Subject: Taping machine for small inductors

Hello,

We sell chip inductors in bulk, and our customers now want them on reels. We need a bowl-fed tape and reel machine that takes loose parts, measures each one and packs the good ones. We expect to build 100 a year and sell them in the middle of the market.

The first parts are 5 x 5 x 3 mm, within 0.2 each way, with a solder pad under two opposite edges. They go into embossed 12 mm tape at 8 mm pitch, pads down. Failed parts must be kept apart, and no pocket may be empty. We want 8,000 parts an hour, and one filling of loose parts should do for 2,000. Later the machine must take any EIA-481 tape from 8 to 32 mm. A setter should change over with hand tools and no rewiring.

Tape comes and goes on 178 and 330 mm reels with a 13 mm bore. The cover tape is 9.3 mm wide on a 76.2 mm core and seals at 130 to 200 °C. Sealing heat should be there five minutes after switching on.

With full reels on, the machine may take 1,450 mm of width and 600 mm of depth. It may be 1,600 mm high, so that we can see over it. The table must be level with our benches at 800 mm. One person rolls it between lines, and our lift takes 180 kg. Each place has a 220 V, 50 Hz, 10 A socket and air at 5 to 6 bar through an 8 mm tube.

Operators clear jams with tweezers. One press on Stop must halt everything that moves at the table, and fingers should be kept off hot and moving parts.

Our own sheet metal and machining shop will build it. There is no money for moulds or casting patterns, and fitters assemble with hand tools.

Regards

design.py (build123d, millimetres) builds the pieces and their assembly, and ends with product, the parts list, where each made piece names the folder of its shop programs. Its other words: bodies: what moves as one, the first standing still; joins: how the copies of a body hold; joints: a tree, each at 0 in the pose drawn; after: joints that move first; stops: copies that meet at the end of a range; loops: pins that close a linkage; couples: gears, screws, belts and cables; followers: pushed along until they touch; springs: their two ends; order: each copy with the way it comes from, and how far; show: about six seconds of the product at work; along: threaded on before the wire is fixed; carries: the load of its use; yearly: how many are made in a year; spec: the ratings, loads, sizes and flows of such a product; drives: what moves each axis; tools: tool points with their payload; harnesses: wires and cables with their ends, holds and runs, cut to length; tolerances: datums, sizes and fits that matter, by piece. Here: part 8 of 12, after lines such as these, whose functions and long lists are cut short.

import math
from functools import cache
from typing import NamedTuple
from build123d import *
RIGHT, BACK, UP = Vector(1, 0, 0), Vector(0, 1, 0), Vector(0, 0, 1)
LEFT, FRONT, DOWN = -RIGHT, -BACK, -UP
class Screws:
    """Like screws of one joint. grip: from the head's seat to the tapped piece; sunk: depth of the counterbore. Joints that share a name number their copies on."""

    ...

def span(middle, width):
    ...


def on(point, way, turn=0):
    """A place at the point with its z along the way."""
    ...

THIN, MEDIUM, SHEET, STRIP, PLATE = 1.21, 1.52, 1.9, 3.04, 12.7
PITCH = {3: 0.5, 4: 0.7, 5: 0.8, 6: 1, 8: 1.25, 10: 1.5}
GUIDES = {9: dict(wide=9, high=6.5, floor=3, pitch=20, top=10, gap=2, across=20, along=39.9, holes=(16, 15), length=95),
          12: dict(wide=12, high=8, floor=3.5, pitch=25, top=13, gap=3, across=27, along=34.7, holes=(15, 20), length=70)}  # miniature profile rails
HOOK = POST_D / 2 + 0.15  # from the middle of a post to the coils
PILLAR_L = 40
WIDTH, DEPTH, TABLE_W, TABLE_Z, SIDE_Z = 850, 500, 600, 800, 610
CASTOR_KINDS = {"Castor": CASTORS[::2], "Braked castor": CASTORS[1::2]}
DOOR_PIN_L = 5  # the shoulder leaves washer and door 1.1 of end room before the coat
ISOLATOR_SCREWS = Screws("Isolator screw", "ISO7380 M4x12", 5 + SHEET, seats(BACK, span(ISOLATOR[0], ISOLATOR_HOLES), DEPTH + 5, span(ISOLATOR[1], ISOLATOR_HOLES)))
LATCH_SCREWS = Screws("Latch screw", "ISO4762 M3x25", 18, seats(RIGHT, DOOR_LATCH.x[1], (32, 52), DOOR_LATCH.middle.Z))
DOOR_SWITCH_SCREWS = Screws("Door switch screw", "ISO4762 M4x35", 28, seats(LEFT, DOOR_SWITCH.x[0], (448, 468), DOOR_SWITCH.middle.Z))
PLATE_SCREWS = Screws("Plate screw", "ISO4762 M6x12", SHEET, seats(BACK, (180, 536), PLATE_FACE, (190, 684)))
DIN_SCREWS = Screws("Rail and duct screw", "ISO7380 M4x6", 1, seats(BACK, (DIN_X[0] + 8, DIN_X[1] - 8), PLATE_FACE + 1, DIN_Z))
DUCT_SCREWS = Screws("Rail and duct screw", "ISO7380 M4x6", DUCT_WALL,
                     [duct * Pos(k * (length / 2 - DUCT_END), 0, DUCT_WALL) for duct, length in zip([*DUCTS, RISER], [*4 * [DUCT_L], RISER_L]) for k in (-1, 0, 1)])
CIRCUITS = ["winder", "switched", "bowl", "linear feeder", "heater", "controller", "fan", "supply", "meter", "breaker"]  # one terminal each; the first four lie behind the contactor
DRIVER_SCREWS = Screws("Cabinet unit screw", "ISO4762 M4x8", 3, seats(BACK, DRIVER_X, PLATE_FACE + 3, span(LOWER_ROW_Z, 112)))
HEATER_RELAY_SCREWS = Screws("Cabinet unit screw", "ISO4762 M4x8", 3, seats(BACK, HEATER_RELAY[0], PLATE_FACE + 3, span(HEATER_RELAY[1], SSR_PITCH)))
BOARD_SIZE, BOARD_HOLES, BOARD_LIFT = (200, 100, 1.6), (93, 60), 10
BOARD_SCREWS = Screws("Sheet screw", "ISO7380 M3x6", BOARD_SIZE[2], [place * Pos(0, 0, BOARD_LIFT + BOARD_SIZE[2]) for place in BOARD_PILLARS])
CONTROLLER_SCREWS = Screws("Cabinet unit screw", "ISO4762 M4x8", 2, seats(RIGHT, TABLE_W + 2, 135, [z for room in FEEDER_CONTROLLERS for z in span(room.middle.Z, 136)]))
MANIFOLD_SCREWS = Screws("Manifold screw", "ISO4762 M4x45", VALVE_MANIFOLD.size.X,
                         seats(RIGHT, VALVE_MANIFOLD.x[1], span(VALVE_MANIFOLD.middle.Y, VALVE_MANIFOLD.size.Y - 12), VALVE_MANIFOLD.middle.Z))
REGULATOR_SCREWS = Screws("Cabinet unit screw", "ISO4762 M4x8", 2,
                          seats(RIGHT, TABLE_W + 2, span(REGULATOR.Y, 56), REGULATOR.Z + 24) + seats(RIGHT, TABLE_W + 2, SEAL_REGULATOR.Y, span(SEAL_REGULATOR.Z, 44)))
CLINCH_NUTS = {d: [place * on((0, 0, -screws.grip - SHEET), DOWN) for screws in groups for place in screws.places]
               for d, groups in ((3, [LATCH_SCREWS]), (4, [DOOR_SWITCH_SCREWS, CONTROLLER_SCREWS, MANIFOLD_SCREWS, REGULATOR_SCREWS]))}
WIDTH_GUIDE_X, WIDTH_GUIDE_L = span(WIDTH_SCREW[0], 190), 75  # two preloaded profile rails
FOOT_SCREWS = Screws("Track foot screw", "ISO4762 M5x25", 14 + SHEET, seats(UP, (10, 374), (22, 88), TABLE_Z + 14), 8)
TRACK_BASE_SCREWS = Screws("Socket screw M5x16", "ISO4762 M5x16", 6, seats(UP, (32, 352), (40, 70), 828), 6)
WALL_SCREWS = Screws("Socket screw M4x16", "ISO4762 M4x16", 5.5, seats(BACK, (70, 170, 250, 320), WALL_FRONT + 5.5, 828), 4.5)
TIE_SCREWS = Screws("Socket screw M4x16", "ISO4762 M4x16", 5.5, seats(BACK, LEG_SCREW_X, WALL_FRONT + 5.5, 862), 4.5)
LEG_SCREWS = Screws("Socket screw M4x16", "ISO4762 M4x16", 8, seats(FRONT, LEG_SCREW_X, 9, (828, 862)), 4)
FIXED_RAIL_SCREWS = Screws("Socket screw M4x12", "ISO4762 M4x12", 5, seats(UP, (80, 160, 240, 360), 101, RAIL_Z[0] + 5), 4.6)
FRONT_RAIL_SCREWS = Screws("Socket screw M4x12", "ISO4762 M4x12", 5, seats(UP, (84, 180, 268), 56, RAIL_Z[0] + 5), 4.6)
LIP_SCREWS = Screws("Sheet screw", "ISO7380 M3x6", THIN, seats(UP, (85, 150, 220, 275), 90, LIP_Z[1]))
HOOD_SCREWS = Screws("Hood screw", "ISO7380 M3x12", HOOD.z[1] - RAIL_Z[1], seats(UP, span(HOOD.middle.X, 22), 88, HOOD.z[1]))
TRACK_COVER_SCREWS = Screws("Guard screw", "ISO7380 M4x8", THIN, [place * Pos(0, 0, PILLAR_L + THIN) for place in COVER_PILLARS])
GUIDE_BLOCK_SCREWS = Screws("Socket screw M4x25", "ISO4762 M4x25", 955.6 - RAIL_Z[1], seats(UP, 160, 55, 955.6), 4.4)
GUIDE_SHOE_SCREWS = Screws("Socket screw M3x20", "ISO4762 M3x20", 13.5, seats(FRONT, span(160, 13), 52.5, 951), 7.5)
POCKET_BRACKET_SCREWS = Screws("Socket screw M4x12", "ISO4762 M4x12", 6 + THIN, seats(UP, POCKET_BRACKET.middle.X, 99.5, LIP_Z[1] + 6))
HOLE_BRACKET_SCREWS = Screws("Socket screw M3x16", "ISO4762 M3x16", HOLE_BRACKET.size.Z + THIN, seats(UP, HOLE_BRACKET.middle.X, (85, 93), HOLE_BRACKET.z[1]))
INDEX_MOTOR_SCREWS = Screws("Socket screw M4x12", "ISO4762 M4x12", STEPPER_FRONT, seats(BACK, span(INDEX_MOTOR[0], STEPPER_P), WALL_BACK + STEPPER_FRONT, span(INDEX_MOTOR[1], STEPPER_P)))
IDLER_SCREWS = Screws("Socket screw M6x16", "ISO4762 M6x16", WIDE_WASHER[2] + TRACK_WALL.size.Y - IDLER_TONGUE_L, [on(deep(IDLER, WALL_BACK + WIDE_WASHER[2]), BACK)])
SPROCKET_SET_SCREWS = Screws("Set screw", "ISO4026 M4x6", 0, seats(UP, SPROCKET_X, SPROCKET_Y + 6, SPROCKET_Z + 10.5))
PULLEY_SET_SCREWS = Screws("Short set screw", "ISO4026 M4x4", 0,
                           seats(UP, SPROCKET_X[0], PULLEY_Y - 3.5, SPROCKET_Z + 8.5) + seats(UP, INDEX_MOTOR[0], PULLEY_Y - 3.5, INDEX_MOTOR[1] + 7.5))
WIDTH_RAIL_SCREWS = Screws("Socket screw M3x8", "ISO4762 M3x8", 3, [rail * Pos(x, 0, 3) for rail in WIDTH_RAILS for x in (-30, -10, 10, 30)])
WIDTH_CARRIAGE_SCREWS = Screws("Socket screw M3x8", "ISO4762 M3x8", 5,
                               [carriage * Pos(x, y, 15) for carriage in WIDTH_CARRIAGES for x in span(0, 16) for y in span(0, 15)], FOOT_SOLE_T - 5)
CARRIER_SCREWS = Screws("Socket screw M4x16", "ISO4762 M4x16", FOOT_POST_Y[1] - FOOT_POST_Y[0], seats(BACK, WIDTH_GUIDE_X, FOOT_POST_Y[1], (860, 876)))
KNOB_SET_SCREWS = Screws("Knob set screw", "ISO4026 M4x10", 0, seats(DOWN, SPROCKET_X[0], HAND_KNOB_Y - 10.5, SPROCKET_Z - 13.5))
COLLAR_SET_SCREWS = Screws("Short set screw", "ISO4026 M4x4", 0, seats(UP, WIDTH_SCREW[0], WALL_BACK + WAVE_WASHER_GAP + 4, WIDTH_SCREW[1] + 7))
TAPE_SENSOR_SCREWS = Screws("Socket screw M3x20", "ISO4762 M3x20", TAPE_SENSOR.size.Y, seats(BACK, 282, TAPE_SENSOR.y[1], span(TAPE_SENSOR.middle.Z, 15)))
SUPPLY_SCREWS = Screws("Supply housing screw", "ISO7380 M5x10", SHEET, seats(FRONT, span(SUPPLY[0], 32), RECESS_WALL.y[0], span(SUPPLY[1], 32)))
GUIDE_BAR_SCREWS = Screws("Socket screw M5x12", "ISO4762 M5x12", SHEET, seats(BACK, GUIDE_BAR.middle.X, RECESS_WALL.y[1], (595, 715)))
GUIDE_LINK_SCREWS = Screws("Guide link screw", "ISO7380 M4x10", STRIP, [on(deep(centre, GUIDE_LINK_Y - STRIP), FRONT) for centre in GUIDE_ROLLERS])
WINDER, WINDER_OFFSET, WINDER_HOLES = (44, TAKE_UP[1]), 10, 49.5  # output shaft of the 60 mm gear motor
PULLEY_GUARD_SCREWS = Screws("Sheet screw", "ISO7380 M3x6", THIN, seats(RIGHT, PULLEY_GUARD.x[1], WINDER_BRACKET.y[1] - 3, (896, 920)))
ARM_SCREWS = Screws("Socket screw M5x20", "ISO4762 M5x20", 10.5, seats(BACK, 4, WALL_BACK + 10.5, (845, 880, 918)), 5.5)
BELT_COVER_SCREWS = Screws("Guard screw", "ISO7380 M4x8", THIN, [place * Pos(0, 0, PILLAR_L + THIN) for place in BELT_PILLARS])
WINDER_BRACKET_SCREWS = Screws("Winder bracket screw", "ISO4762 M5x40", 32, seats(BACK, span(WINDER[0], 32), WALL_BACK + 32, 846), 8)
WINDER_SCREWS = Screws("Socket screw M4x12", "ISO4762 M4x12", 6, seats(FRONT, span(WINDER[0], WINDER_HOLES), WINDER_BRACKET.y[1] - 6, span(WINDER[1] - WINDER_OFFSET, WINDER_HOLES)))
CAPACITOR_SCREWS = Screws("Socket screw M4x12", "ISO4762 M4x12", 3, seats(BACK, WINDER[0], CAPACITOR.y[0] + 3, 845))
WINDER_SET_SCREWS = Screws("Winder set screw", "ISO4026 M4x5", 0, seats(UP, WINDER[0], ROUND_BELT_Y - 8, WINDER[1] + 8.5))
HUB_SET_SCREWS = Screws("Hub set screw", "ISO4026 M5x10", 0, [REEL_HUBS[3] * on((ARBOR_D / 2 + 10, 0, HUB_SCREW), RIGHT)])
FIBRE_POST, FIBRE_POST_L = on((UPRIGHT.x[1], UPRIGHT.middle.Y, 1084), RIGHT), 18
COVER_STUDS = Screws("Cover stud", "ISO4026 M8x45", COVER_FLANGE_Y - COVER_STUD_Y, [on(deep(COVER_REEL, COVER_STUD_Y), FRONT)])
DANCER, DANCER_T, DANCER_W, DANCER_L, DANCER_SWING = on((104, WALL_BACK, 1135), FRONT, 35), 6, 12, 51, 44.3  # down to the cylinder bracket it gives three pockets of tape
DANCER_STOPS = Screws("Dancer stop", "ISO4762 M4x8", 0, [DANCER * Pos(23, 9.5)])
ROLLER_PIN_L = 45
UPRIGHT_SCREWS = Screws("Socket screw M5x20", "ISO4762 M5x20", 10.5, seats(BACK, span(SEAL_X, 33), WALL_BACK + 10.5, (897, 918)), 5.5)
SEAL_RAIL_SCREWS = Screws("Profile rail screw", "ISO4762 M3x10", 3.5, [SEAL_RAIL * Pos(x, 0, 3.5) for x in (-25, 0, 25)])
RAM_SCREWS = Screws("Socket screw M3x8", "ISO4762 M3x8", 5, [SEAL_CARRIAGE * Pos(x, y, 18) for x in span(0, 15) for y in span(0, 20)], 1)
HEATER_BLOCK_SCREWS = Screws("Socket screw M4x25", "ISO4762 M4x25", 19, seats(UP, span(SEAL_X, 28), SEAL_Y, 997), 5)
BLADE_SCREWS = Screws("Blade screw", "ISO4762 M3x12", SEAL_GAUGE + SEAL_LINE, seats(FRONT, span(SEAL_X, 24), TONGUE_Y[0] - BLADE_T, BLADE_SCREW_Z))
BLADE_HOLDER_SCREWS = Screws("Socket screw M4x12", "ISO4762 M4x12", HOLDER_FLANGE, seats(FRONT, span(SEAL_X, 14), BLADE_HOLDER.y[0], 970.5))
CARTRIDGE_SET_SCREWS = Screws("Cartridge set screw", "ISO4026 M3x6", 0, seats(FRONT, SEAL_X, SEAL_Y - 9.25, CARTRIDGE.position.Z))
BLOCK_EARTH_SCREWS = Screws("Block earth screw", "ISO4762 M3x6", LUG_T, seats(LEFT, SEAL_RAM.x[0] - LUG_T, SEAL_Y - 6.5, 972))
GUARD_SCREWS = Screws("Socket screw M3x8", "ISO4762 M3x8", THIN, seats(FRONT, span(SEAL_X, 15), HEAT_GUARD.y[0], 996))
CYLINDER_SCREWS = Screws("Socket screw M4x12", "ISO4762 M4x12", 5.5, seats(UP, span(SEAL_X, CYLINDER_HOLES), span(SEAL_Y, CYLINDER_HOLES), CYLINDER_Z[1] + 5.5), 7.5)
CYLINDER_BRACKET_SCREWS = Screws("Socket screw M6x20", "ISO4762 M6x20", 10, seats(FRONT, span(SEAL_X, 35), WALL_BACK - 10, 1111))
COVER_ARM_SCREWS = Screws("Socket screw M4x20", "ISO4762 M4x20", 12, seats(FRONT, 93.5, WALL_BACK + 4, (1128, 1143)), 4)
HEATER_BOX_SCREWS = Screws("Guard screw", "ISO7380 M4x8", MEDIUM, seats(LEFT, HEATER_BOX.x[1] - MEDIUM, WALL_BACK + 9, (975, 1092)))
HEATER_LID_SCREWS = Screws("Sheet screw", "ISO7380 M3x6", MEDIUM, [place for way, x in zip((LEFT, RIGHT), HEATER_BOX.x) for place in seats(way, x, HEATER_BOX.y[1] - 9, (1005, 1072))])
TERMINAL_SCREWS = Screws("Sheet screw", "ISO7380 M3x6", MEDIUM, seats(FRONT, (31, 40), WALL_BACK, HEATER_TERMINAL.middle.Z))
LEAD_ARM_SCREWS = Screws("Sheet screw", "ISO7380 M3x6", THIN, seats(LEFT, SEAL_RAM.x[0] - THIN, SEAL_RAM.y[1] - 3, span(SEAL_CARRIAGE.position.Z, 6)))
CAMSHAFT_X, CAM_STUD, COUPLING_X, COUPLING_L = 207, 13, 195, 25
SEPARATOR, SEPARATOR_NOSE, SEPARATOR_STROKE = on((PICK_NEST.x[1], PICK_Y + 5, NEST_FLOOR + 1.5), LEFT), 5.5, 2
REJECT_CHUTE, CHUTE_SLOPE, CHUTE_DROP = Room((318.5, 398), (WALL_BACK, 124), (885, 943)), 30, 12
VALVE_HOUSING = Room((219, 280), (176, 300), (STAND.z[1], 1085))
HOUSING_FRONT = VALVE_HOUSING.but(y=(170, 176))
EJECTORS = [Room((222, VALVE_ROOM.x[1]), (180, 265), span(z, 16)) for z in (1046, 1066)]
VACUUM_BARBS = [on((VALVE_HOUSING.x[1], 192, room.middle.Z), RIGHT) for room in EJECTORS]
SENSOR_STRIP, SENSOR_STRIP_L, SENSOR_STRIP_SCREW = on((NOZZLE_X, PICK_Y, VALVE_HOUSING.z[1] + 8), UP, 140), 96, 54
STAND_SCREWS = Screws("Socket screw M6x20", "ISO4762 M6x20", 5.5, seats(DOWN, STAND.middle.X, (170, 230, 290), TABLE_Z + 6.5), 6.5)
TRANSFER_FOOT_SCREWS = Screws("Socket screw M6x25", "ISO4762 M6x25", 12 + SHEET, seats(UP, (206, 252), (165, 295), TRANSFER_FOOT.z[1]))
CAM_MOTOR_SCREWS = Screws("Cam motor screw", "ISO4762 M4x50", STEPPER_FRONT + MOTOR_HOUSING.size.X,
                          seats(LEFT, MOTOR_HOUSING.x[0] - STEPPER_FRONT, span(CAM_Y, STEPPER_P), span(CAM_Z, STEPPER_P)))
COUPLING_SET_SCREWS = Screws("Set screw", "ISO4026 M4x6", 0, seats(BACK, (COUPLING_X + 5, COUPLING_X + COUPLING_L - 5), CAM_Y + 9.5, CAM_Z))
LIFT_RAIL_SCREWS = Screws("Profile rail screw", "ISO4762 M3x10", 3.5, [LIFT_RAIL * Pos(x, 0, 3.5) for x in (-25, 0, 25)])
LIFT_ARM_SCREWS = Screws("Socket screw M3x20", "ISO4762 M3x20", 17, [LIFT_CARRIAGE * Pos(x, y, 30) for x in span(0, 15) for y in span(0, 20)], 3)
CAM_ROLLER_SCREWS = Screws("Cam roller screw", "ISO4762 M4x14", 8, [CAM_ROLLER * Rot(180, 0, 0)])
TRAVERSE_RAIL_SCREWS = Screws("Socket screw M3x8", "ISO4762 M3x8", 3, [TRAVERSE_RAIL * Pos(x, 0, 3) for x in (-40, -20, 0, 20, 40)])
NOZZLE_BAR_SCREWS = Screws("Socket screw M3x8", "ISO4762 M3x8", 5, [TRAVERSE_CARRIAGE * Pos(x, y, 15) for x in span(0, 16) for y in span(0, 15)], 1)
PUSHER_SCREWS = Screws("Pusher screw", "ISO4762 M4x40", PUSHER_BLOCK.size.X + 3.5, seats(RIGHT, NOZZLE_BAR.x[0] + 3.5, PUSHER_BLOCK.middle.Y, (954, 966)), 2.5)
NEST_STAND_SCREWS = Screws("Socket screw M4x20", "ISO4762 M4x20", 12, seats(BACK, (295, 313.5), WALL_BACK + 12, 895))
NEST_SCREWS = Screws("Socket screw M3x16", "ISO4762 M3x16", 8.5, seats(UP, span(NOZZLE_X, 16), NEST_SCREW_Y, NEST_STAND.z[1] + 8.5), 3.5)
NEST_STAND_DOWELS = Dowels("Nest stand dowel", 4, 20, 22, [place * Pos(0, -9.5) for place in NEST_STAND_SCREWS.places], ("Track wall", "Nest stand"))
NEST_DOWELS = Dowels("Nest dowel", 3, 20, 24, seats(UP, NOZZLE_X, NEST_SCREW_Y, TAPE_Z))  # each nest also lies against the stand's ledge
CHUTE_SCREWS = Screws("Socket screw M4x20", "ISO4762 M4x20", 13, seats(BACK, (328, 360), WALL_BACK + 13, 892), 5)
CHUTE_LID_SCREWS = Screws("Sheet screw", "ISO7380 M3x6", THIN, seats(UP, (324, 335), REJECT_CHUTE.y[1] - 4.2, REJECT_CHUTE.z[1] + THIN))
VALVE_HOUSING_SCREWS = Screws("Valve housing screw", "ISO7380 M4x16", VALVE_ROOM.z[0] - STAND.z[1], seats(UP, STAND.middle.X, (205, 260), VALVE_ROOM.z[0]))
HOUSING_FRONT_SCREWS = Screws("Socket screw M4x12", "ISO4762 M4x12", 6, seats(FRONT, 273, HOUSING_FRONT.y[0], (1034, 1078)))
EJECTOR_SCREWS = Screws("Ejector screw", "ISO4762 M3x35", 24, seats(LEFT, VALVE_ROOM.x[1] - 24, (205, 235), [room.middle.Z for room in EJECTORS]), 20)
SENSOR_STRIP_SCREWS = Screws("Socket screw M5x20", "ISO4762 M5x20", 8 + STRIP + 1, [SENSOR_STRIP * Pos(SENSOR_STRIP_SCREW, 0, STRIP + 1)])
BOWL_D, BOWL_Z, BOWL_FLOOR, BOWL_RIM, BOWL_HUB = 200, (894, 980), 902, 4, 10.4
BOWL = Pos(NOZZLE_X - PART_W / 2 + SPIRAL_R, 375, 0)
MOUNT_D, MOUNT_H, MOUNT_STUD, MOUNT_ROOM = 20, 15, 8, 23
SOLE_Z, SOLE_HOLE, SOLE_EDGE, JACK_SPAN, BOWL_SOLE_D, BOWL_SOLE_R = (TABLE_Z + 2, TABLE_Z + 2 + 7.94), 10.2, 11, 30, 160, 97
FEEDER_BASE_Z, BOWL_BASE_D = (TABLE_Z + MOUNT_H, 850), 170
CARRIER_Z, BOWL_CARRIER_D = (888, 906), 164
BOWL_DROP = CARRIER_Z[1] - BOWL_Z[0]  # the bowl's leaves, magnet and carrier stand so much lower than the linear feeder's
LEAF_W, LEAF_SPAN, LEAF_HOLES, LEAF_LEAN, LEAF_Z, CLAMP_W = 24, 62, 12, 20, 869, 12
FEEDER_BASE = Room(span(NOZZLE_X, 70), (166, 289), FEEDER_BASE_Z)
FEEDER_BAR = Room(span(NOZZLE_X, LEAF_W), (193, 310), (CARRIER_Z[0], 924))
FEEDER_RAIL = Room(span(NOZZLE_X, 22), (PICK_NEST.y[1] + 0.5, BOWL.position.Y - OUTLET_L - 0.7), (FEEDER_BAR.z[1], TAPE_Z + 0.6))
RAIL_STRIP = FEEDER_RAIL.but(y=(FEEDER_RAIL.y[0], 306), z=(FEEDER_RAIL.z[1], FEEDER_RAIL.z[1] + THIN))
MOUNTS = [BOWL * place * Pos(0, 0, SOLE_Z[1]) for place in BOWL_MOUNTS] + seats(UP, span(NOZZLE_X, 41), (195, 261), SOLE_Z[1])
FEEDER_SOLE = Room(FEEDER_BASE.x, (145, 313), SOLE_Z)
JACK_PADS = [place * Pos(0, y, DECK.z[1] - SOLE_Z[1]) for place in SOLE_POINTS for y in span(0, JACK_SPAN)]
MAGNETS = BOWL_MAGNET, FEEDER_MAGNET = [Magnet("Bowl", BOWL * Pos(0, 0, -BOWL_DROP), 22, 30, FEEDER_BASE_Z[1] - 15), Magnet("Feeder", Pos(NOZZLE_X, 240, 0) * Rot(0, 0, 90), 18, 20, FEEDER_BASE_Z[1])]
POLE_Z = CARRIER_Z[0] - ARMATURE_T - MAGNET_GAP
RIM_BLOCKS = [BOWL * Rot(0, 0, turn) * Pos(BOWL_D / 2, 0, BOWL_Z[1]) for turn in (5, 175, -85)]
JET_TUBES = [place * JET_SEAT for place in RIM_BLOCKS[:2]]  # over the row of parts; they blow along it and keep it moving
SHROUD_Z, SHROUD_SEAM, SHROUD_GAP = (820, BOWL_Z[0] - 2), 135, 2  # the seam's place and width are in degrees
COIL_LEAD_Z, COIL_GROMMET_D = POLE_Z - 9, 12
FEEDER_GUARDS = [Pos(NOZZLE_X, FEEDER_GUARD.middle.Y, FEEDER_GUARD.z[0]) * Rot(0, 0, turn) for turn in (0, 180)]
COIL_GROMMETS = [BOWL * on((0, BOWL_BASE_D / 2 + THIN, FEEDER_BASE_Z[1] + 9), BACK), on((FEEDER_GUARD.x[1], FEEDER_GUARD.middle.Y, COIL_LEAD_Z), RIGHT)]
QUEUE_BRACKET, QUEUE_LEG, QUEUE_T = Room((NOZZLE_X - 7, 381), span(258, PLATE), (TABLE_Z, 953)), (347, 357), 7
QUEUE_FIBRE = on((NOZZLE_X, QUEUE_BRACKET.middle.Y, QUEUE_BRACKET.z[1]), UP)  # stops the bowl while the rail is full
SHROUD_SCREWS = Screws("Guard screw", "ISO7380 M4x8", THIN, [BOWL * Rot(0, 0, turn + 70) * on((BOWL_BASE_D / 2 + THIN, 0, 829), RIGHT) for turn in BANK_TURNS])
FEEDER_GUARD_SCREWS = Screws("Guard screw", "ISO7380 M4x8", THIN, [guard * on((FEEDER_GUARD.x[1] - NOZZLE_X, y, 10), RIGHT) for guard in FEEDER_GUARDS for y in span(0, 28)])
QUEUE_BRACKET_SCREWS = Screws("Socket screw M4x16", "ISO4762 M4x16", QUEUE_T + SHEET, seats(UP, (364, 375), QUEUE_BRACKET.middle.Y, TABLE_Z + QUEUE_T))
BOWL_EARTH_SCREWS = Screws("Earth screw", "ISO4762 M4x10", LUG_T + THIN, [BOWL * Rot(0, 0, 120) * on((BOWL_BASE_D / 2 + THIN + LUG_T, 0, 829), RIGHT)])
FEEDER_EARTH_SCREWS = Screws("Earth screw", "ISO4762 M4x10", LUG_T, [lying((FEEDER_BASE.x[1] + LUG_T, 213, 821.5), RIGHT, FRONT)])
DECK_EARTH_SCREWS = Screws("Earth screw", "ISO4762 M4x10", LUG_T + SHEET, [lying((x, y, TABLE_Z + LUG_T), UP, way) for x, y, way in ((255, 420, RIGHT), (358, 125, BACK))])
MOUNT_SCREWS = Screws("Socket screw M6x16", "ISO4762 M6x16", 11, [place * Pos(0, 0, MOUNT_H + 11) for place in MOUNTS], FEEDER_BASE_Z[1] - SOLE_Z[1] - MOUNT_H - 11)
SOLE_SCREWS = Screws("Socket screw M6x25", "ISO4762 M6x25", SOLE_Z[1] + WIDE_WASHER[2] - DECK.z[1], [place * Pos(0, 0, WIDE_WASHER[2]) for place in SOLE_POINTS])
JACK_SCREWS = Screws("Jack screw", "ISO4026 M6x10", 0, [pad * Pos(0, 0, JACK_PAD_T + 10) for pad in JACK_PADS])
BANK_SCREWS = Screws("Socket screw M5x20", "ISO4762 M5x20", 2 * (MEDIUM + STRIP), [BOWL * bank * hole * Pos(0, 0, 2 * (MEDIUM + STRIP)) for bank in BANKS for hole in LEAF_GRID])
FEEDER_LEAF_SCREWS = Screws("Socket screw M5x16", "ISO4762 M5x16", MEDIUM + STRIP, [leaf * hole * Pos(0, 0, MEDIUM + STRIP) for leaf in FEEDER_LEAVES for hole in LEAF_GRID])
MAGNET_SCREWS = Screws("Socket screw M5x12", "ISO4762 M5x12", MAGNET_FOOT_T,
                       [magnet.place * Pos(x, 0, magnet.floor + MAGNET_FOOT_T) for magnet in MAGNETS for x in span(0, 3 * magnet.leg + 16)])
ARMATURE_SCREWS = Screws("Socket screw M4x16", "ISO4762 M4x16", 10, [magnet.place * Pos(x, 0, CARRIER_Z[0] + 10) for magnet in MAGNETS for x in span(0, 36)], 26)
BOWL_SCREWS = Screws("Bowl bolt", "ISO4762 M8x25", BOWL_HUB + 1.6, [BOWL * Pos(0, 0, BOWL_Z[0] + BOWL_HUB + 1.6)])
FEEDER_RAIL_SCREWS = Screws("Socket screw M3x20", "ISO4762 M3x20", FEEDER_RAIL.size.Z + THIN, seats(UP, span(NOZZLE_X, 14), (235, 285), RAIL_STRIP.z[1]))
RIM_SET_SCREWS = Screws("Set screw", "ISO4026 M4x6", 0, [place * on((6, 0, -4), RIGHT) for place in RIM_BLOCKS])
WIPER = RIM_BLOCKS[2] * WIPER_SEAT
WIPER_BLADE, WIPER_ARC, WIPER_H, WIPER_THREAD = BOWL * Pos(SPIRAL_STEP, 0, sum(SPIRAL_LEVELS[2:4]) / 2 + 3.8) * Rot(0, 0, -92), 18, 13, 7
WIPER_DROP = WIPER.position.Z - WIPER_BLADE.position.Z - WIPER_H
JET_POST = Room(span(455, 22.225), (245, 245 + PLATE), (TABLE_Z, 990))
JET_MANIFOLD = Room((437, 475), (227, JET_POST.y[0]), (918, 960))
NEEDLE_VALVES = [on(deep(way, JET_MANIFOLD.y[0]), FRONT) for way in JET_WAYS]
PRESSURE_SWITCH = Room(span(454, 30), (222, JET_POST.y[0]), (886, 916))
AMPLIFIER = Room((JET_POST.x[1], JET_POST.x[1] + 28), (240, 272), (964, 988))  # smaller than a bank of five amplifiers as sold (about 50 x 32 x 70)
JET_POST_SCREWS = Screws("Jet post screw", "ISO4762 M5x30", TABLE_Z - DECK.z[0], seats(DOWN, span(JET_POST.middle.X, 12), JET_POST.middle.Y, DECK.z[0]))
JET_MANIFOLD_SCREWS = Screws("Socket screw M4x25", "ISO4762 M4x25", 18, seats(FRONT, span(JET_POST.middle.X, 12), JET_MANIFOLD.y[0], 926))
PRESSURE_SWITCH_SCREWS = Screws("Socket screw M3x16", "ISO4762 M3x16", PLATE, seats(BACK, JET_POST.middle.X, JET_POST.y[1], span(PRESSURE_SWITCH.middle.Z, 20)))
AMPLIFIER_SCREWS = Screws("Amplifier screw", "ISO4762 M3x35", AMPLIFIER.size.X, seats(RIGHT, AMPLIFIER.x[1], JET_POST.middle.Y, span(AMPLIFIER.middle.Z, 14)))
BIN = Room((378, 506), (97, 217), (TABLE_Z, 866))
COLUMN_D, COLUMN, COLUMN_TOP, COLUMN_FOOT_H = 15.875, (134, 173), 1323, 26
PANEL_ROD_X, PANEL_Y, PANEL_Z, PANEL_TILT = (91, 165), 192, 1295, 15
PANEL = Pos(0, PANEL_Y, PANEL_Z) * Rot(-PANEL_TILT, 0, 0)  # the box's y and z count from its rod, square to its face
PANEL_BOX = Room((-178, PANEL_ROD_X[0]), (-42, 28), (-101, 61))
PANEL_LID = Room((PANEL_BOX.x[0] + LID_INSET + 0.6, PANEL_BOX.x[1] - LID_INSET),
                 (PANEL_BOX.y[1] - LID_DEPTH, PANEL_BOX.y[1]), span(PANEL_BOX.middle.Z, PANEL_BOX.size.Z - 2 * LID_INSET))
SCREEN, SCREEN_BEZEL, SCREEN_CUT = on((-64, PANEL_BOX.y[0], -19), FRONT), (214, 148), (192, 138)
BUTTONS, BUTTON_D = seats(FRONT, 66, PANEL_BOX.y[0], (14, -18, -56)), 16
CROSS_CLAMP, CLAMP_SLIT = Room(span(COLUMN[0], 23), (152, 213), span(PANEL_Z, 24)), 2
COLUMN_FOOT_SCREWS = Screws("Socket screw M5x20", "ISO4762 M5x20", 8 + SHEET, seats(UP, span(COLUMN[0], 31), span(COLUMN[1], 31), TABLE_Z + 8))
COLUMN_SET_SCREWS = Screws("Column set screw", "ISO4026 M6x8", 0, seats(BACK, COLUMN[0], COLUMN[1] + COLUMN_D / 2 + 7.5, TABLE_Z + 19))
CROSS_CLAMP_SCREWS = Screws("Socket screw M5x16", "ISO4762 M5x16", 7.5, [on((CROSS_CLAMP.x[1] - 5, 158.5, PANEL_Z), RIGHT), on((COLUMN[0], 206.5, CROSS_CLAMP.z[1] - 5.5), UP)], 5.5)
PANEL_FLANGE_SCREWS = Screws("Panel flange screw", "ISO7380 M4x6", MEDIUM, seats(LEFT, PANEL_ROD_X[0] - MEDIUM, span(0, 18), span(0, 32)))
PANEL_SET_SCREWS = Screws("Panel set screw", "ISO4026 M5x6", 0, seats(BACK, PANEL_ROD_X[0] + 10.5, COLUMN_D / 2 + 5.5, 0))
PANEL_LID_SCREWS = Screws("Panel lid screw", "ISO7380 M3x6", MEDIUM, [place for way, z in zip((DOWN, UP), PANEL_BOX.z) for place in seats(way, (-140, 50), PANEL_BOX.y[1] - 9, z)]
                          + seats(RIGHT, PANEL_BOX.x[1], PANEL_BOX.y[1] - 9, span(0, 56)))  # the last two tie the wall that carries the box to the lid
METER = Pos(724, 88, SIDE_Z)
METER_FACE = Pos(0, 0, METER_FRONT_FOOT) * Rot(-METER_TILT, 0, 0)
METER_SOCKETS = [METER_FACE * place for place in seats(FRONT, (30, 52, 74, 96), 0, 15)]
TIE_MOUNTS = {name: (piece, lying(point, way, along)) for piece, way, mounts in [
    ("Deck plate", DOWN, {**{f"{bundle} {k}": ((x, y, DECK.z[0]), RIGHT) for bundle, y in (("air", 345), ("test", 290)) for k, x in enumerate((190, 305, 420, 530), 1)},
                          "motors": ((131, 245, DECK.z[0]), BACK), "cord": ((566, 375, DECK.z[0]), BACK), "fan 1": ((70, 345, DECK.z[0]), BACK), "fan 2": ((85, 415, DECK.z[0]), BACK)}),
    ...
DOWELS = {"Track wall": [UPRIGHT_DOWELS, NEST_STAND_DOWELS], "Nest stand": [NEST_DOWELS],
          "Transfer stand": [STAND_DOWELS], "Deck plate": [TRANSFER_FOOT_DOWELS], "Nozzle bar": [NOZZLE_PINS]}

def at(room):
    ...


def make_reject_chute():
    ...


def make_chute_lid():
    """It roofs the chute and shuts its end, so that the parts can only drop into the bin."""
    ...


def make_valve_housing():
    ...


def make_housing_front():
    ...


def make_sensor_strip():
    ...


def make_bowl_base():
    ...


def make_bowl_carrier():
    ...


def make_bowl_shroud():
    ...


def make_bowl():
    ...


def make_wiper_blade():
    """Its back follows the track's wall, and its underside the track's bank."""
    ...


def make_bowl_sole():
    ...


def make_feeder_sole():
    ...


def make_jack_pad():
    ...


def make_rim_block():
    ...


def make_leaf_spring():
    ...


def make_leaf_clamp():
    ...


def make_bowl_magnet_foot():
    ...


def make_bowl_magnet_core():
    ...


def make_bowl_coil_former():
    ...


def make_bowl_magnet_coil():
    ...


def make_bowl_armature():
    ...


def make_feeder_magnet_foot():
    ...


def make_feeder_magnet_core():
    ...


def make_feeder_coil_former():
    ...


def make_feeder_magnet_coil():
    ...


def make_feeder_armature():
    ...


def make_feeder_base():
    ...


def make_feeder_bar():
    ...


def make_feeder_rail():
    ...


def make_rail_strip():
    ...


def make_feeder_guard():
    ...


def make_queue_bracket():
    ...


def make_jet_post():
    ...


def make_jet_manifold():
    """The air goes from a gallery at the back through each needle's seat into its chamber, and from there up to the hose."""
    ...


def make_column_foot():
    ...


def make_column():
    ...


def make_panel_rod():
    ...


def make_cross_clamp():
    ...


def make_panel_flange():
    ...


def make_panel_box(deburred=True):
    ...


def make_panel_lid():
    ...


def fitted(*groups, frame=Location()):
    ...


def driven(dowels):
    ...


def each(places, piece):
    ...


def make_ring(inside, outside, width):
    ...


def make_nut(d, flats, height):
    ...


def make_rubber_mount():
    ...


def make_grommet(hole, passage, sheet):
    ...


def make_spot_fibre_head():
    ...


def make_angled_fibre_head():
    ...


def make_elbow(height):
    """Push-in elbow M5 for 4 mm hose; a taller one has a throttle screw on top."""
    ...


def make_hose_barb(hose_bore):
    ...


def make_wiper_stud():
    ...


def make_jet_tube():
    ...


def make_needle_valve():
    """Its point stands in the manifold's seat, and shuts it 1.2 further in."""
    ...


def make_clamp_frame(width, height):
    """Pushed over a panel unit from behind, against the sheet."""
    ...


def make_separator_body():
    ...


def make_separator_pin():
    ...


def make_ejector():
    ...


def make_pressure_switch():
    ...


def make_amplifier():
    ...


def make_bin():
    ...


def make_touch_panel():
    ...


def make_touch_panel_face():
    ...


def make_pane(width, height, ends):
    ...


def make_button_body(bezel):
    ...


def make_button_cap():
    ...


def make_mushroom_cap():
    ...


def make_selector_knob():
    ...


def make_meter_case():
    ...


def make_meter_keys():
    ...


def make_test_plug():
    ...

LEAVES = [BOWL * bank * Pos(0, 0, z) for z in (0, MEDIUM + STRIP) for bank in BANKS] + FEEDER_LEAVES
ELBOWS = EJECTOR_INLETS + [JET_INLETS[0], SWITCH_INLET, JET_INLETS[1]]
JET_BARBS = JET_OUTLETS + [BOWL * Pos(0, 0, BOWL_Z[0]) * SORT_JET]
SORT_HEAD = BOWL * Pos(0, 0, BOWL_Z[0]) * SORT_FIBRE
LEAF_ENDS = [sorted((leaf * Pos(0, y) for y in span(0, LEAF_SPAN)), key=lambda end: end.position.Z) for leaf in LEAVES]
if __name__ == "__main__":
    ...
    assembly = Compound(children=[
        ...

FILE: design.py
        *driven(NEST_DOWELS),  # Nest dowel
        SEPARATOR * make_separator_body(),  # Separator body-1
        SEPARATOR * make_separator_pin(),  # Separator pin-1
        at(REJECT_CHUTE) * make_reject_chute(),  # Reject chute-1
        at(REJECT_CHUTE) * make_chute_lid(),  # Chute lid-1
        at(VALVE_HOUSING) * make_valve_housing(),  # Valve housing-1
        *fitted(VALVE_HOUSING_SCREWS),  # Valve housing screw
        at(HOUSING_FRONT) * make_housing_front(),  # Housing front-1
        *each(map(at, EJECTORS), make_ejector()),  # Ejector
        *fitted(EJECTOR_SCREWS),  # Ejector screw
        *each(ELBOWS, make_elbow(16)),  # Air elbow
        *each(VACUUM_BARBS, make_hose_barb(2.5)),  # Hose barb
        *each(JET_BARBS, make_hose_barb(2)),  # Jet barb
        SENSOR_STRIP * make_sensor_strip(),  # Sensor strip-1
        SENSOR_STRIP * Pos(SENSOR_STRIP_SCREW, 0, -8) * make_ring(5.3, 14, 8),  # Strip spacer-1
        SENSOR_STRIP * Pos(SENSOR_STRIP_SCREW, 0, STRIP) * make_ring(5.3, 10, 1),  # Strip washer-1

        *each(MOUNTS, make_rubber_mount()),  # Rubber mount
        BOWL * Pos(0, 0, SOLE_Z[0]) * make_bowl_sole(),  # Bowl sole-1
        at(FEEDER_SOLE) * make_feeder_sole(),  # Feeder sole-1
        *fitted(JACK_SCREWS),  # Jack screw
        *each(JACK_PADS, make_jack_pad()),  # Jack pad
        BOWL * Pos(0, 0, FEEDER_BASE_Z[0]) * make_bowl_base(),  # Bowl base-1
        BOWL * Pos(0, 0, CARRIER_Z[0] - BOWL_DROP) * make_bowl_carrier(),  # Bowl carrier-1
        BOWL * Pos(0, 0, BOWL_Z[0]) * make_bowl(),  # Bowl-1
        BOWL_SCREWS.places[0] * Pos(0, 0, -1.6) * make_ring(8.4, 16, 1.6),  # Bowl washer-1
        *fitted(BOWL_SCREWS),  # Bowl bolt
        *each(LEAVES, make_leaf_spring()),  # Leaf spring
        *each([end * Pos(0, 0, MEDIUM) for ends in LEAF_ENDS for end in ends], make_leaf_clamp()),  # Leaf clamp
        BOWL_MAGNET.place * Pos(0, 0, BOWL_MAGNET.floor) * make_bowl_magnet_foot(),  # Bowl magnet foot-1
        BOWL_MAGNET.place * Pos(0, 0, POLE_Z) * make_bowl_magnet_core(),  # Bowl magnet core-1
        BOWL_MAGNET.place * Pos(0, 0, POLE_Z) * make_bowl_coil_former(),  # Bowl coil former-1
        BOWL_MAGNET.place * Pos(0, 0, POLE_Z) * make_bowl_magnet_coil(),  # Bowl magnet coil-1
        BOWL_MAGNET.place * Pos(0, 0, CARRIER_Z[0]) * make_bowl_armature(),  # Bowl armature-1
        FEEDER_MAGNET.place * Pos(0, 0, FEEDER_MAGNET.floor) * make_feeder_magnet_foot(),  # Feeder magnet foot-1
        FEEDER_MAGNET.place * Pos(0, 0, POLE_Z) * make_feeder_magnet_core(),  # Feeder magnet core-1
        FEEDER_MAGNET.place * Pos(0, 0, POLE_Z) * make_feeder_coil_former(),  # Feeder coil former-1
        FEEDER_MAGNET.place * Pos(0, 0, POLE_Z) * make_feeder_magnet_coil(),  # Feeder magnet coil-1
        FEEDER_MAGNET.place * Pos(0, 0, CARRIER_Z[0]) * make_feeder_armature(),  # Feeder armature-1
        *each(RIM_BLOCKS, make_rim_block()),  # Rim block
        *each(JET_TUBES, make_jet_tube()),  # Jet tube
        SORT_HEAD * make_spot_fibre_head(),  # Sort fibre head-1
        WIPER * make_wiper_stud(),  # Wiper stud-1
        *each([WIPER, WIPER * Pos(0, 0, -WIPER_DROP)], make_nut(5, 8, 4.7)),  # Wiper nut
        WIPER_BLADE * make_wiper_blade(),  # Wiper blade-1
        at(FEEDER_BASE) * make_feeder_base(),  # Feeder base-1
        at(FEEDER_BAR) * make_feeder_bar(),  # Feeder bar-1
        at(FEEDER_RAIL) * make_feeder_rail(),  # Feeder rail-1
        at(RAIL_STRIP) * make_rail_strip(),  # Rail strip-1
        BOWL * Pos(0, 0, SHROUD_Z[0]) * make_bowl_shroud(),  # Bowl shroud-1
        *each(FEEDER_GUARDS, make_feeder_guard()),  # Feeder guard
        *each(COIL_GROMMETS, make_grommet(COIL_GROMMET_D, 8, THIN)),  # Coil grommet
        at(QUEUE_BRACKET) * make_queue_bracket(),  # Queue bracket-1
        *fitted(BOWL_EARTH_SCREWS, FEEDER_EARTH_SCREWS, DECK_EARTH_SCREWS),  # Earth screw
        QUEUE_FIBRE * make_angled_fibre_head(),  # Angled fibre head-1
        at(JET_POST) * make_jet_post(),  # Jet post-1
        *fitted(JET_POST_SCREWS),  # Jet post screw
        at(JET_MANIFOLD) * make_jet_manifold(),  # Jet manifold-1
        *each(NEEDLE_VALVES, make_needle_valve()),  # Needle valve
        at(PRESSURE_SWITCH) * make_pressure_switch(),  # Pressure switch-1
        at(AMPLIFIER) * make_amplifier(),  # Fibre amplifier-1
        *fitted(AMPLIFIER_SCREWS),  # Amplifier screw
        Pos(BIN.middle.X, BIN.middle.Y, TABLE_Z) * make_bin(),  # Reject bin-1

        Pos(*COLUMN, TABLE_Z) * make_column_foot(),  # Column foot-1
        Pos(*COLUMN, TABLE_Z) * make_column(),  # Column-1
        *fitted(COLUMN_SET_SCREWS),  # Column set screw
        at(CROSS_CLAMP) * make_cross_clamp(),  # Cross clamp-1
        PANEL * on((PANEL_ROD_X[0], 0, 0), RIGHT) * make_panel_rod(),  # Panel rod-1
        PANEL * on((PANEL_ROD_X[0], 0, 0), RIGHT) * make_panel_flange(),  # Panel flange-1
        *fitted(PANEL_FLANGE_SCREWS, frame=PANEL),  # Panel flange screw
        *fitted(PANEL_SET_SCREWS, frame=PANEL),  # Panel set screw
        PANEL * at(PANEL_BOX) * make_panel_box(),  # Panel box-1
        PANEL * at(PANEL_LID) * make_panel_lid(),  # Panel lid-1
        *fitted(PANEL_LID_SCREWS, frame=PANEL),  # Panel lid screw
        PANEL * SCREEN * make_touch_panel(),  # Touch panel-1
        PANEL * SCREEN * make_touch_panel_face(),  # Touch panel face-1
        PANEL * SCREEN * make_pane(152, 84, (5, 5.4)),  # Touch panel screen-1
        PANEL * SCREEN * make_clamp_frame(*SCREEN_CUT),  # Touch panel clamp-1
        PANEL * BUTTONS[0] * make_button_body(18),  # Start button body-1
        PANEL * BUTTONS[0] * make_button_cap(),  # Start button cap-1
        PANEL * BUTTONS[1] * make_button_body(36),  # Stop button body-1
        PANEL * BUTTONS[1] * make_mushroom_cap(),  # Stop button cap-1
        PANEL * BUTTONS[2] * make_button_body(24),  # Selector body-1
        PANEL * BUTTONS[2] * Rot(0, 0, 120) * make_selector_knob(),  # Selector knob-1
        *each([PANEL * button * Pos(0, 0, -MEDIUM - 4) for button in BUTTONS], make_nut(BUTTON_D, 19, 4)),  # Button nut
        METER * make_meter_case(),  # Meter case-1
        METER * METER_FACE * on((-66, 0, 50), FRONT) * make_pane(70, 56, (0, 0.6)),  # Meter screen-1
        METER * METER_FACE * on((41, 0, 55), FRONT) * make_meter_keys(),  # Meter keys-1
        *each([METER * socket for socket in METER_SOCKETS], make_test_plug()),  # Test plug
    ])


# ================================================================ product
def copies(name, *numbers):
    return [f"{name}-{number}" for number in numbers]


def first(name, count):
    return copies(name, *range(1, count + 1))


def single(*names):
    return [f"{name}-1" for name in names]


def unit(name, number=1):
    """All copies of one bought unit."""
    return [f"{name} {part}-{number}" for part in UNITS[name][1]]


def every(*groups):
    return [copy for fasteners in groups for copy in fasteners.copies]


def upper(screws):
    """The screws at the upper ends of the leaf springs."""
    return [copy for copy, place in zip(every(screws), screws.places) if place.position.Z > LEAF_Z]


def made(material, finish, *names, **more):
    return {name: {"folder": name.lower().replace(" ", "_").replace("-", "_"), "material": material, "finish": finish, **more} for name in names}


def bought(name, material, finish, grams, *tappings, **more):
    return {"bought": name, "material": material, "finish": finish, "grams": grams, **({"threads": list(tappings)} if tappings else {}), **more}


def terminal_of(circuit):
    return f"Rail terminal-{CIRCUITS.index(circuit) + 1}"


def tie_mounts(*names):
    """The tie mounts of these names, or on these pieces."""
    return [f"Tie mount-{k}" for k, (name, (piece, _)) in enumerate(TIE_MOUNTS.items(), 1) if name in names or piece in names]


def thread(male, d, ends, place=Location(), pitch=None):
    start, end = ((place * Pos(0, 0, z)).position for z in ends)
    return {"male": male, "d": d, "pitch": pitch or PITCH[d], "from": start, "to": end}


def square(width, height):
    return [Pos(x, y) for x in span(0, width) for y in span(0, height)]


def tapped_for(screws, room):
    return [thread(False, screws.d, (-screws.grip, -screws.length - 1), at(room).inverse() * place) for place in screws.places]


def shoulder_screw(shoulder, length, size):
    return bought(f"shoulder screw {shoulder} x {length}, M{size} x 5, class 12.9", "alloy steel 42CrMo4", "nickel", round(shoulder ** 2 * (length + 12) / 160), thread(True, size, (0, -5)))


def pillar(size, length, stud, grams):
    return bought(f"hexagon standoff M{size} x {length}, male and female", "steel", "zinc steel", grams,
                  thread(True, size, (0, -stud)), thread(False, size, (length, length - 2 * size)))


def profile_rail(name, size, grams, **cut):
    guide = {**GUIDES[size], **cut}
    sold_as = f"profile rail and carriage miniature {size}, {guide['length']} long, light preload"
    return {f"{name} rail": bought(sold_as, "hardened steel", "ground steel", grams[0]),
            f"{name} carriage": bought(sold_as, "hardened steel", "ground steel", grams[1],
                                       *[thread(False, 3, (guide["top"], guide["top"] - 3.5), hole) for hole in square(*guide["holes"])])}


def put(names, way=UP, travel=60, **more):
    return {"put": [names] if isinstance(names, str) else names, "from": way, "travel": travel, **more}


def led_in(names, *moves):
    return {"put": [names] if isinstance(names, str) else names, "path": list(moves)}


def reached(name, place, out, point, *moves):
    """A piece that leaves its place, passes the point, and goes on by the moves."""
    return led_in(name, out, point - place.position - out, *moves)


def screw_in(screws, *numbers, frame=Location()):
    """Steps for these screws, one for each way that they face."""
    steps = {}
    for number in numbers or range(1, len(screws.places) + 1):
        steps.setdefault(tuple(round(v, 6) for v in axis_of(frame * screws.places[number - 1])), []).append(screws.copies[number - 1])
    return [put(names, way, screws.length + screws.sunk + 2) for way, names in steps.items()]


def drive_in(dowels):
    return put(every(dowels), axis_of(dowels.places[0]), dowels.length + 2)


def group(name, *steps):
    return {"group": name, "steps": list(steps)}


def axis_of(place):
    return Plane(place).z_dir


def rings(name, number=1):
    return [f"{name} outer-{number}", f"{name} inner-{number}"]


def joint(kind, name, place, parent="frame", **more):
    """A joint that moves the body of the same name."""
    return {"name": name, "type": kind, "on": parent, "moves": name, "at": place.position, "axis": axis_of(place), **more}


def strung(copy, ends, start, end):
    way = (ends[1] - ends[0]).normalized() * HOOK
    return {"copy": copy, "from": [start, ends[0] + way], "to": [end, ends[1] - way]}


CREAM, ANODISED, BLACK, GREY, STAINLESS = "#e9e4da paint", "aluminium", "black plastic", "light grey plastic", "stainless steel"
GEAR_MOTOR = "reversible gear motor 60 mm, 230 V 6 W, 50 rpm, 0.9 N m"
CYLINDER = "tandem compact air cylinder 16 x 10 with reed switch, inside thread M4"
PIN_CYLINDER = "pin air cylinder 4 x 2, spring return, M8x1"
CASTOR = "swivel castor, stem M10 x 15, wheel 50 x 22, 100 kg"
BRAKED_CASTOR = f"{CASTOR}, with wheel brake"
HAND_VALVE = "rotary hand valve 3/2, lockable, vents the outlet, 8 mm tube, panel mounted"
MAIN_SWITCH = "rotary main switch 16 A, 2-pole, front mounted, finger-safe terminals IP20"
CAM_LOCK, HEATER = "cam lock 19 x 22, cam 32", "heater cartridge 6.5 x 40 with flexible leads 300 long, 230 V 100 W"
TOUCH_PANEL, LCR_METER = "touch panel 7 inch, cut-out 192 x 138, 24 V 8 W", "bench LCR meter 230 V 20 W with handler port"
TEMPERATURE_CONTROLLER = "panel temperature controller 48 x 48, 12 V output for SSR, two alarm contacts"
START, STOP, SELECTOR = "push button 16 mm, green, 1 NO", "latching stop button 16 mm, red mushroom 30 on yellow collar 36, turn to release, 1 NC", "selector switch 16 mm, 2 positions, 1 NO"
UNITS = {
    "Stepper motor": ("NEMA stepper motor 23, 56 x 56, D shaft 8, 1.2 N m",
                      {"caps": ("die-cast aluminium", "aluminium", 105.8), "stator": ("laminated steel", "black paint", 584.8), "shaft": ("stainless steel 303", "ground steel", 9.4),
                       "leads": ("copper wire in pvc", "red plastic", 0.36)}),
    "Heater relay": ("solid state relay 10 A, 24 to 380 V AC, control 3 to 32 V DC, with finger cover",
                     {"base": ("aluminium", "aluminium", 20.5), "body": ("white plastic, potted", "white plastic", 75), "terminals": ("brass, nickel plated", "nickel", 7.6),
                      "lamp": ("clear red plastic", "red plastic", 0.01)}),
}

PIECES = {
    **made("steel DC01", CREAM, "Base pan", "Front shell", "Rear shell", "Partition", "Recess wall", "Side top", "Table top", "Side door", "Rear door", "Door sill", "Door jamb"),
    **made("mild steel S235", CREAM, "Base rail", "Castor pad", "Deck plate", "Door lug", "Frame post", "Stay boss", "Stay post", "Plate boss"),
    **made("galvanised steel DX51D", "zinc steel", "Mounting plate"),
    **made("steel DC01", "#26262a paint", "Belt shield", "Bowl shroud"),
    **made("FR4", "green plastic", "Interface board"),
    **made("aluminium 6061-T6", ANODISED, "Track foot", "Track base", "Track wall", "Leg tie", "Track leg", "Carrier foot", "Hole bracket",
           "Infeed hood", "Hand knob", "Pocket bracket", "Supply housing", "Guide bar", "Take-up arm",
           "Winder pulley", "Winder bracket", "Upright", "Seal ram", "Cylinder bracket", "Cover arm", "Cover cap", "Transfer foot", "Transfer stand", "Motor housing",
           "Lift arm", "Nozzle bar", "Pusher block", "Nest stand", "Valve housing", "Housing front",
           "Feeder bar", "Queue bracket", "Jet post", "Jet manifold", "Column foot", "Cross clamp", "Panel flange"),
    **made("aluminium 6061-T6", "#222222 anodised aluminium", "Rail carrier", "Pressure lever", "Bowl carrier"),
    **made("aluminium 6061-T6", "#4d4736 anodised aluminium", "Bowl", "Wiper blade"),
    **made("stainless steel 304", STAINLESS, "Tape lip", "Track cover", "Belt cover", "Pulley guard",
           "Heat guard", "Heater box", "Heater box lid", "Panel box", "Panel lid", "Guide link", "Drive washer",
           "Sensor strip", "Rail strip", "Feeder guard", "Column", "Panel rod", "Chute lid", "Lead arm"),
    **made("stainless steel 303", STAINLESS, "Knob shaft", "Infeed shaft", "Idler sleeve", "Supply spindle", "Take-up spindle", "Cover spindle", "Camshaft", "Cam spacer",
           "Nozzle", "Nozzle tip", "Width screw", "Guide pin"),
    **made("stainless steel 420", "ground steel", "Sprocket", "Fixed rail", "Front rail", "Pick nest", "Feeder rail"),
    **made("tool steel O1", "blackened steel", "Traverse cam", "Lift cam", "Pusher", "Seal blade", "Jack pad"),
    **made("brass C360", "brass", "Heater block", "Blade holder", "Rim block", "Clutch pulley"),
    **made("brass C360", "nickel", "Cover roller"),
    **made("acetal (POM)", "white plastic", "Reel hub", "Guide roller", "Arm roller", "Guide block", "Guide shoe", "Cover core", "Reject chute"),
    **made("acetal (POM)", BLACK, "Pressure roller"),
    **made("acrylic", "#80849c clear plastic", "Cover disc"),
    **made("PEEK", "#c9b48e plastic", "Test nest", "Insulator"),
    **made("felt", "grey felt", "Felt washer"),
    **made("spring steel", "blackened steel", "Brake spring", "Lever spring", "Dancer spring", "Seal spring", "Traverse spring", "Lift spring", "Nozzle spring"),
    **made("spring steel", "blued steel", "Leaf spring"),
    **made("cast iron", "dark grey paint", "Bowl base", "Feeder base"),
    **made("mild steel S235", "zinc steel", "Door stay", "Dancer lever", "Bowl sole", "Feeder sole", "Leaf clamp", "Bowl armature", "Feeder armature"),
    **made("mild steel S235", "black paint", "Bowl magnet foot", "Feeder magnet foot"),
    **made("electrical steel M400-50A", "black paint", "Bowl magnet core", "Feeder magnet core"),
    **made("PA12", "white plastic", "Bowl coil former", "Feeder coil former"),
    **made("copper winding", "copper", "Bowl magnet coil", "Feeder magnet coil"),

    **{screws.name: {"bought": screws.bought, "finish": "nickel"} for screws in Screws.joints},
    **{dowels.name: {"bought": f"ISO2338 {dowels.d}x{dowels.length}", "finish": "ground steel"} for groups in DOWELS.values() for dowels in groups},
    **{f"{name} {part}": bought(sold_as, *data) for name, (sold_as, parts) in UNITS.items() for part, data in parts.items()},
    **{f"{name} {ring}": {"bought": f"BEARING {size}"} for ring in ("outer", "inner")
       for name, size in (("Sprocket bearing", "688"), ("Idler", "698"), ("Supply bearing", "608"), ("Cam roller", "624"))},
    **{f"Spindle bearing {ring}": bought("flanged ball bearing F6800ZZ, 10 x 19 x 5", "bearing steel", "ground steel", grams) for ring, grams in (("outer", 4.5), ("inner", 1.5))},
    **{f"Cam bearing {ring}": bought("flanged ball bearing F6900ZZ, 10 x 22 x 6", "bearing steel", "ground steel", grams) for ring, grams in (("outer", 8), ("inner", 3))},
    **{f"One-way bearing {ring}": bought("one-way ball bearing CSK8, 8 x 22 x 9, clearance C5", "bearing steel", "ground steel", grams) for ring, grams in (("outer", 11), ("inner", 4))},
    "Latch nut": {"bought": "CLINCH M3"}, "Partition nut": {"bought": "CLINCH M4"}, "Earth stud": {"bought": "STUD M5x20"}, "Earth nut": {"bought": "ISO4032 M5"},
    "Wave washer": {"bought": "DIN137 M6"}, "Brake nut": {"bought": "ISO7040 M8"}, "Blade nut": {"bought": "ISO4032 M3"},
    "Strip washer": {"bought": "ISO7089 M5"}, "Bowl washer": {"bought": "ISO7089 M8"},
    "Door pin": shoulder_screw(6, DOOR_PIN_L, 5), "Lever pivot": shoulder_screw(6, 8, 5), "Pressure roller pin": shoulder_screw(6, 16, 5),
    "Dancer pivot": shoulder_screw(6, DANCER_T, 5), "Roller pin": shoulder_screw(6, ROLLER_PIN_L, 5),
    "Board pillar": pillar(3, BOARD_LIFT, 6, 2), "Cover pillar": pillar(4, PILLAR_L, 6, 13), "Roller pillar": pillar(5, 16, 8, 10),
    **profile_rail("Seal", 12, (45, 34)), **profile_rail("Lift", 12, (45, 34)), **profile_rail("Traverse", 9, (36, 26)),
    **profile_rail("Width", 9, (28, 26), length=WIDTH_GUIDE_L),
    "Spring post": bought("headed post for tension spring 4 x 16, M3", "stainless steel", STAINLESS, 1.6, thread(True, 3, (0, -5))),
    "Fibre post": bought(f"stand-off holder for a cable tie, M4 x {FIBRE_POST_L}", "PA6", BLACK, 1, thread(True, 4, (0, -6))),
    "Door washer": bought("nylon washer 6.2 x 12 x 2", "PA6", "white plastic", 0.2),
    "Clutch shim": bought("shim ring 8 x 12 x 0.5", "steel", "steel", 0.3),
    "Camshaft shim": bought("shim ring 10 x 13.5 x 1", "steel", "steel", 0.5),
    "Cam bearing spacer": bought("spacer ring 10 x 13.5 x 4", "steel", "steel", 2),
    "Bearing spring": bought("wave spring washer for ball bearings 8.1 x 10.5, 1.6 free, 15 N at 1", "spring steel", "blackened steel", 0.2),
    "Cam washer": {"bought": "ISO7089 M8"}, "Cam nut": {"bought": "ISO7040 M8"},
    "Cam roller spacer": bought("spacer sleeve 4.1 x 6.5 x 3", "steel", "zinc steel", 0.5),
    "Strip spacer": bought("aluminium spacer 5.3 x 14 x 8", "aluminium", ANODISED, 3),
    "Cam key": bought("parallel key 3 x 3 x 16, DIN 6885 A", "steel C45", "steel", 1.1),
    "Set collar": bought("set collar 6 x 12 x 8, DIN 705", "steel", "zinc steel", 5, thread(False, 4, (3, 6), on((0, 0, 4), FRONT))),
    "Width lock nut": {"bought": "ISO4035 M8"},
    "Cover bush": bought("flanged bush 8 x 10 x 10", "bronze", "bronze", 3),
    "Clutch sleeve": bought("hardened inner ring IR 8 x 12 x 10.5", "bearing steel", "ground steel", 5),
    "Clutch bush": bought("PTFE-lined dry bush 12 x 14 x 8", "bronze", "bronze", 2.5),
    "Nozzle bush": bought("PTFE-lined dry bush 5 x 7 x 5", "bronze", "bronze", 0.7),
    "Wide washer": bought("thick plain washer 6.4 x 17 x 3", "steel", "zinc steel", 4.6),
    "Coupling": bought("flexible shaft coupling 19 x 25, bores 8, 2 N m", "aluminium", ANODISED, 14, *[thread(False, 4, (4, 9.5), on((0, 0, z), RIGHT)) for z in (5, COUPLING_L - 5)]),
    **{name: bought(f"timing pulley GT2, 30 teeth, 6 mm belt, bore {d}", "aluminium", ANODISED, 9, thread(False, 4, (d / 2, 8), on((0, 0, 3.5), BACK)))
       for name, d in (("Sprocket pulley", 10), ("Motor pulley", 8))},
    "Index belt": bought("timing belt round-tooth 2 mm, 6 wide, endless, 268 long", "rubber", "black rubber", 2.3, flexible=True),
    "Round belt": bought("round belt 4 mm, polyurethane, endless, 700 long", "rubber PU", "green rubber", 11, flexible=True),
    "Winder motor case": bought(GEAR_MOTOR, "die-cast aluminium", "black paint", 1050,
                                *[thread(False, 4, (0, -8), Pos(0, -WINDER_OFFSET) * hole) for hole in square(WINDER_HOLES, WINDER_HOLES)]),
    "Winder motor shaft": bought(GEAR_MOTOR, "steel", "ground steel", 15),
    "Run capacitor": bought("motor run capacitor 0.8 uF 450 V with lug and cable", "PBT V0", BLACK, 18),
    "Drive pin": bought("grooved pin ISO 8740, 1.5 x 10", "stainless steel", STAINLESS, 0.14),
    "Hub knob": bought("star knob 23, stud M5 x 26", "PA6 on steel", BLACK, 9, thread(True, 5, (26, 0))),
    "Rubber mount": bought("rubber buffer mount 20 x 15 M6, stud and tapped hole", "rubber NR on steel",
                           "black rubber", 14, thread(True, 6, (0, -MOUNT_STUD)), thread(False, 6, (MOUNT_H, MOUNT_H - 6))),
    **{f"{name} {part}": bought(sold_as, *data) for name, sold_as in zip(CASTOR_KINDS, (CASTOR, BRAKED_CASTOR))
       for part, data in (("stem", ("steel", "zinc steel", 55, thread(True, 10, (0, 15)))), ("fork", ("steel", "blackened steel", 95)), ("wheel", ("PA6", "dark grey plastic", 40)))},
    "Braked castor pedal": bought(BRAKED_CASTOR, "PA6-GF30", BLACK, 9),
    "Table grommet": bought("rubber grommet 30 x 24 x 2", "rubber", "black rubber", 3),
    "Lid grommet": bought("rubber grommet 16 x 11 x 1.5", "rubber", "black rubber", 1.5),
    "Lead grommet": bought("rubber grommet 20 x 15 x 2", "rubber", "black rubber", 2),
    "Box grommet": bought("rubber grommet 20 x 15 x 1.5", "rubber", "black rubber", 2),
    "Heater grommet": bought("rubber grommet 12 x 8 x 1.5", "silicone", "white rubber", 1),
    "Blind grommet": bought("rubber grommet 12 x 2, blind", "rubber", "black rubber", 1),
    "Tie mount": bought("self-adhesive cable tie mount 19 x 19", "PA6", "white plastic", 0.8),
    "Stay pin": shoulder_screw(6, 4, 5),
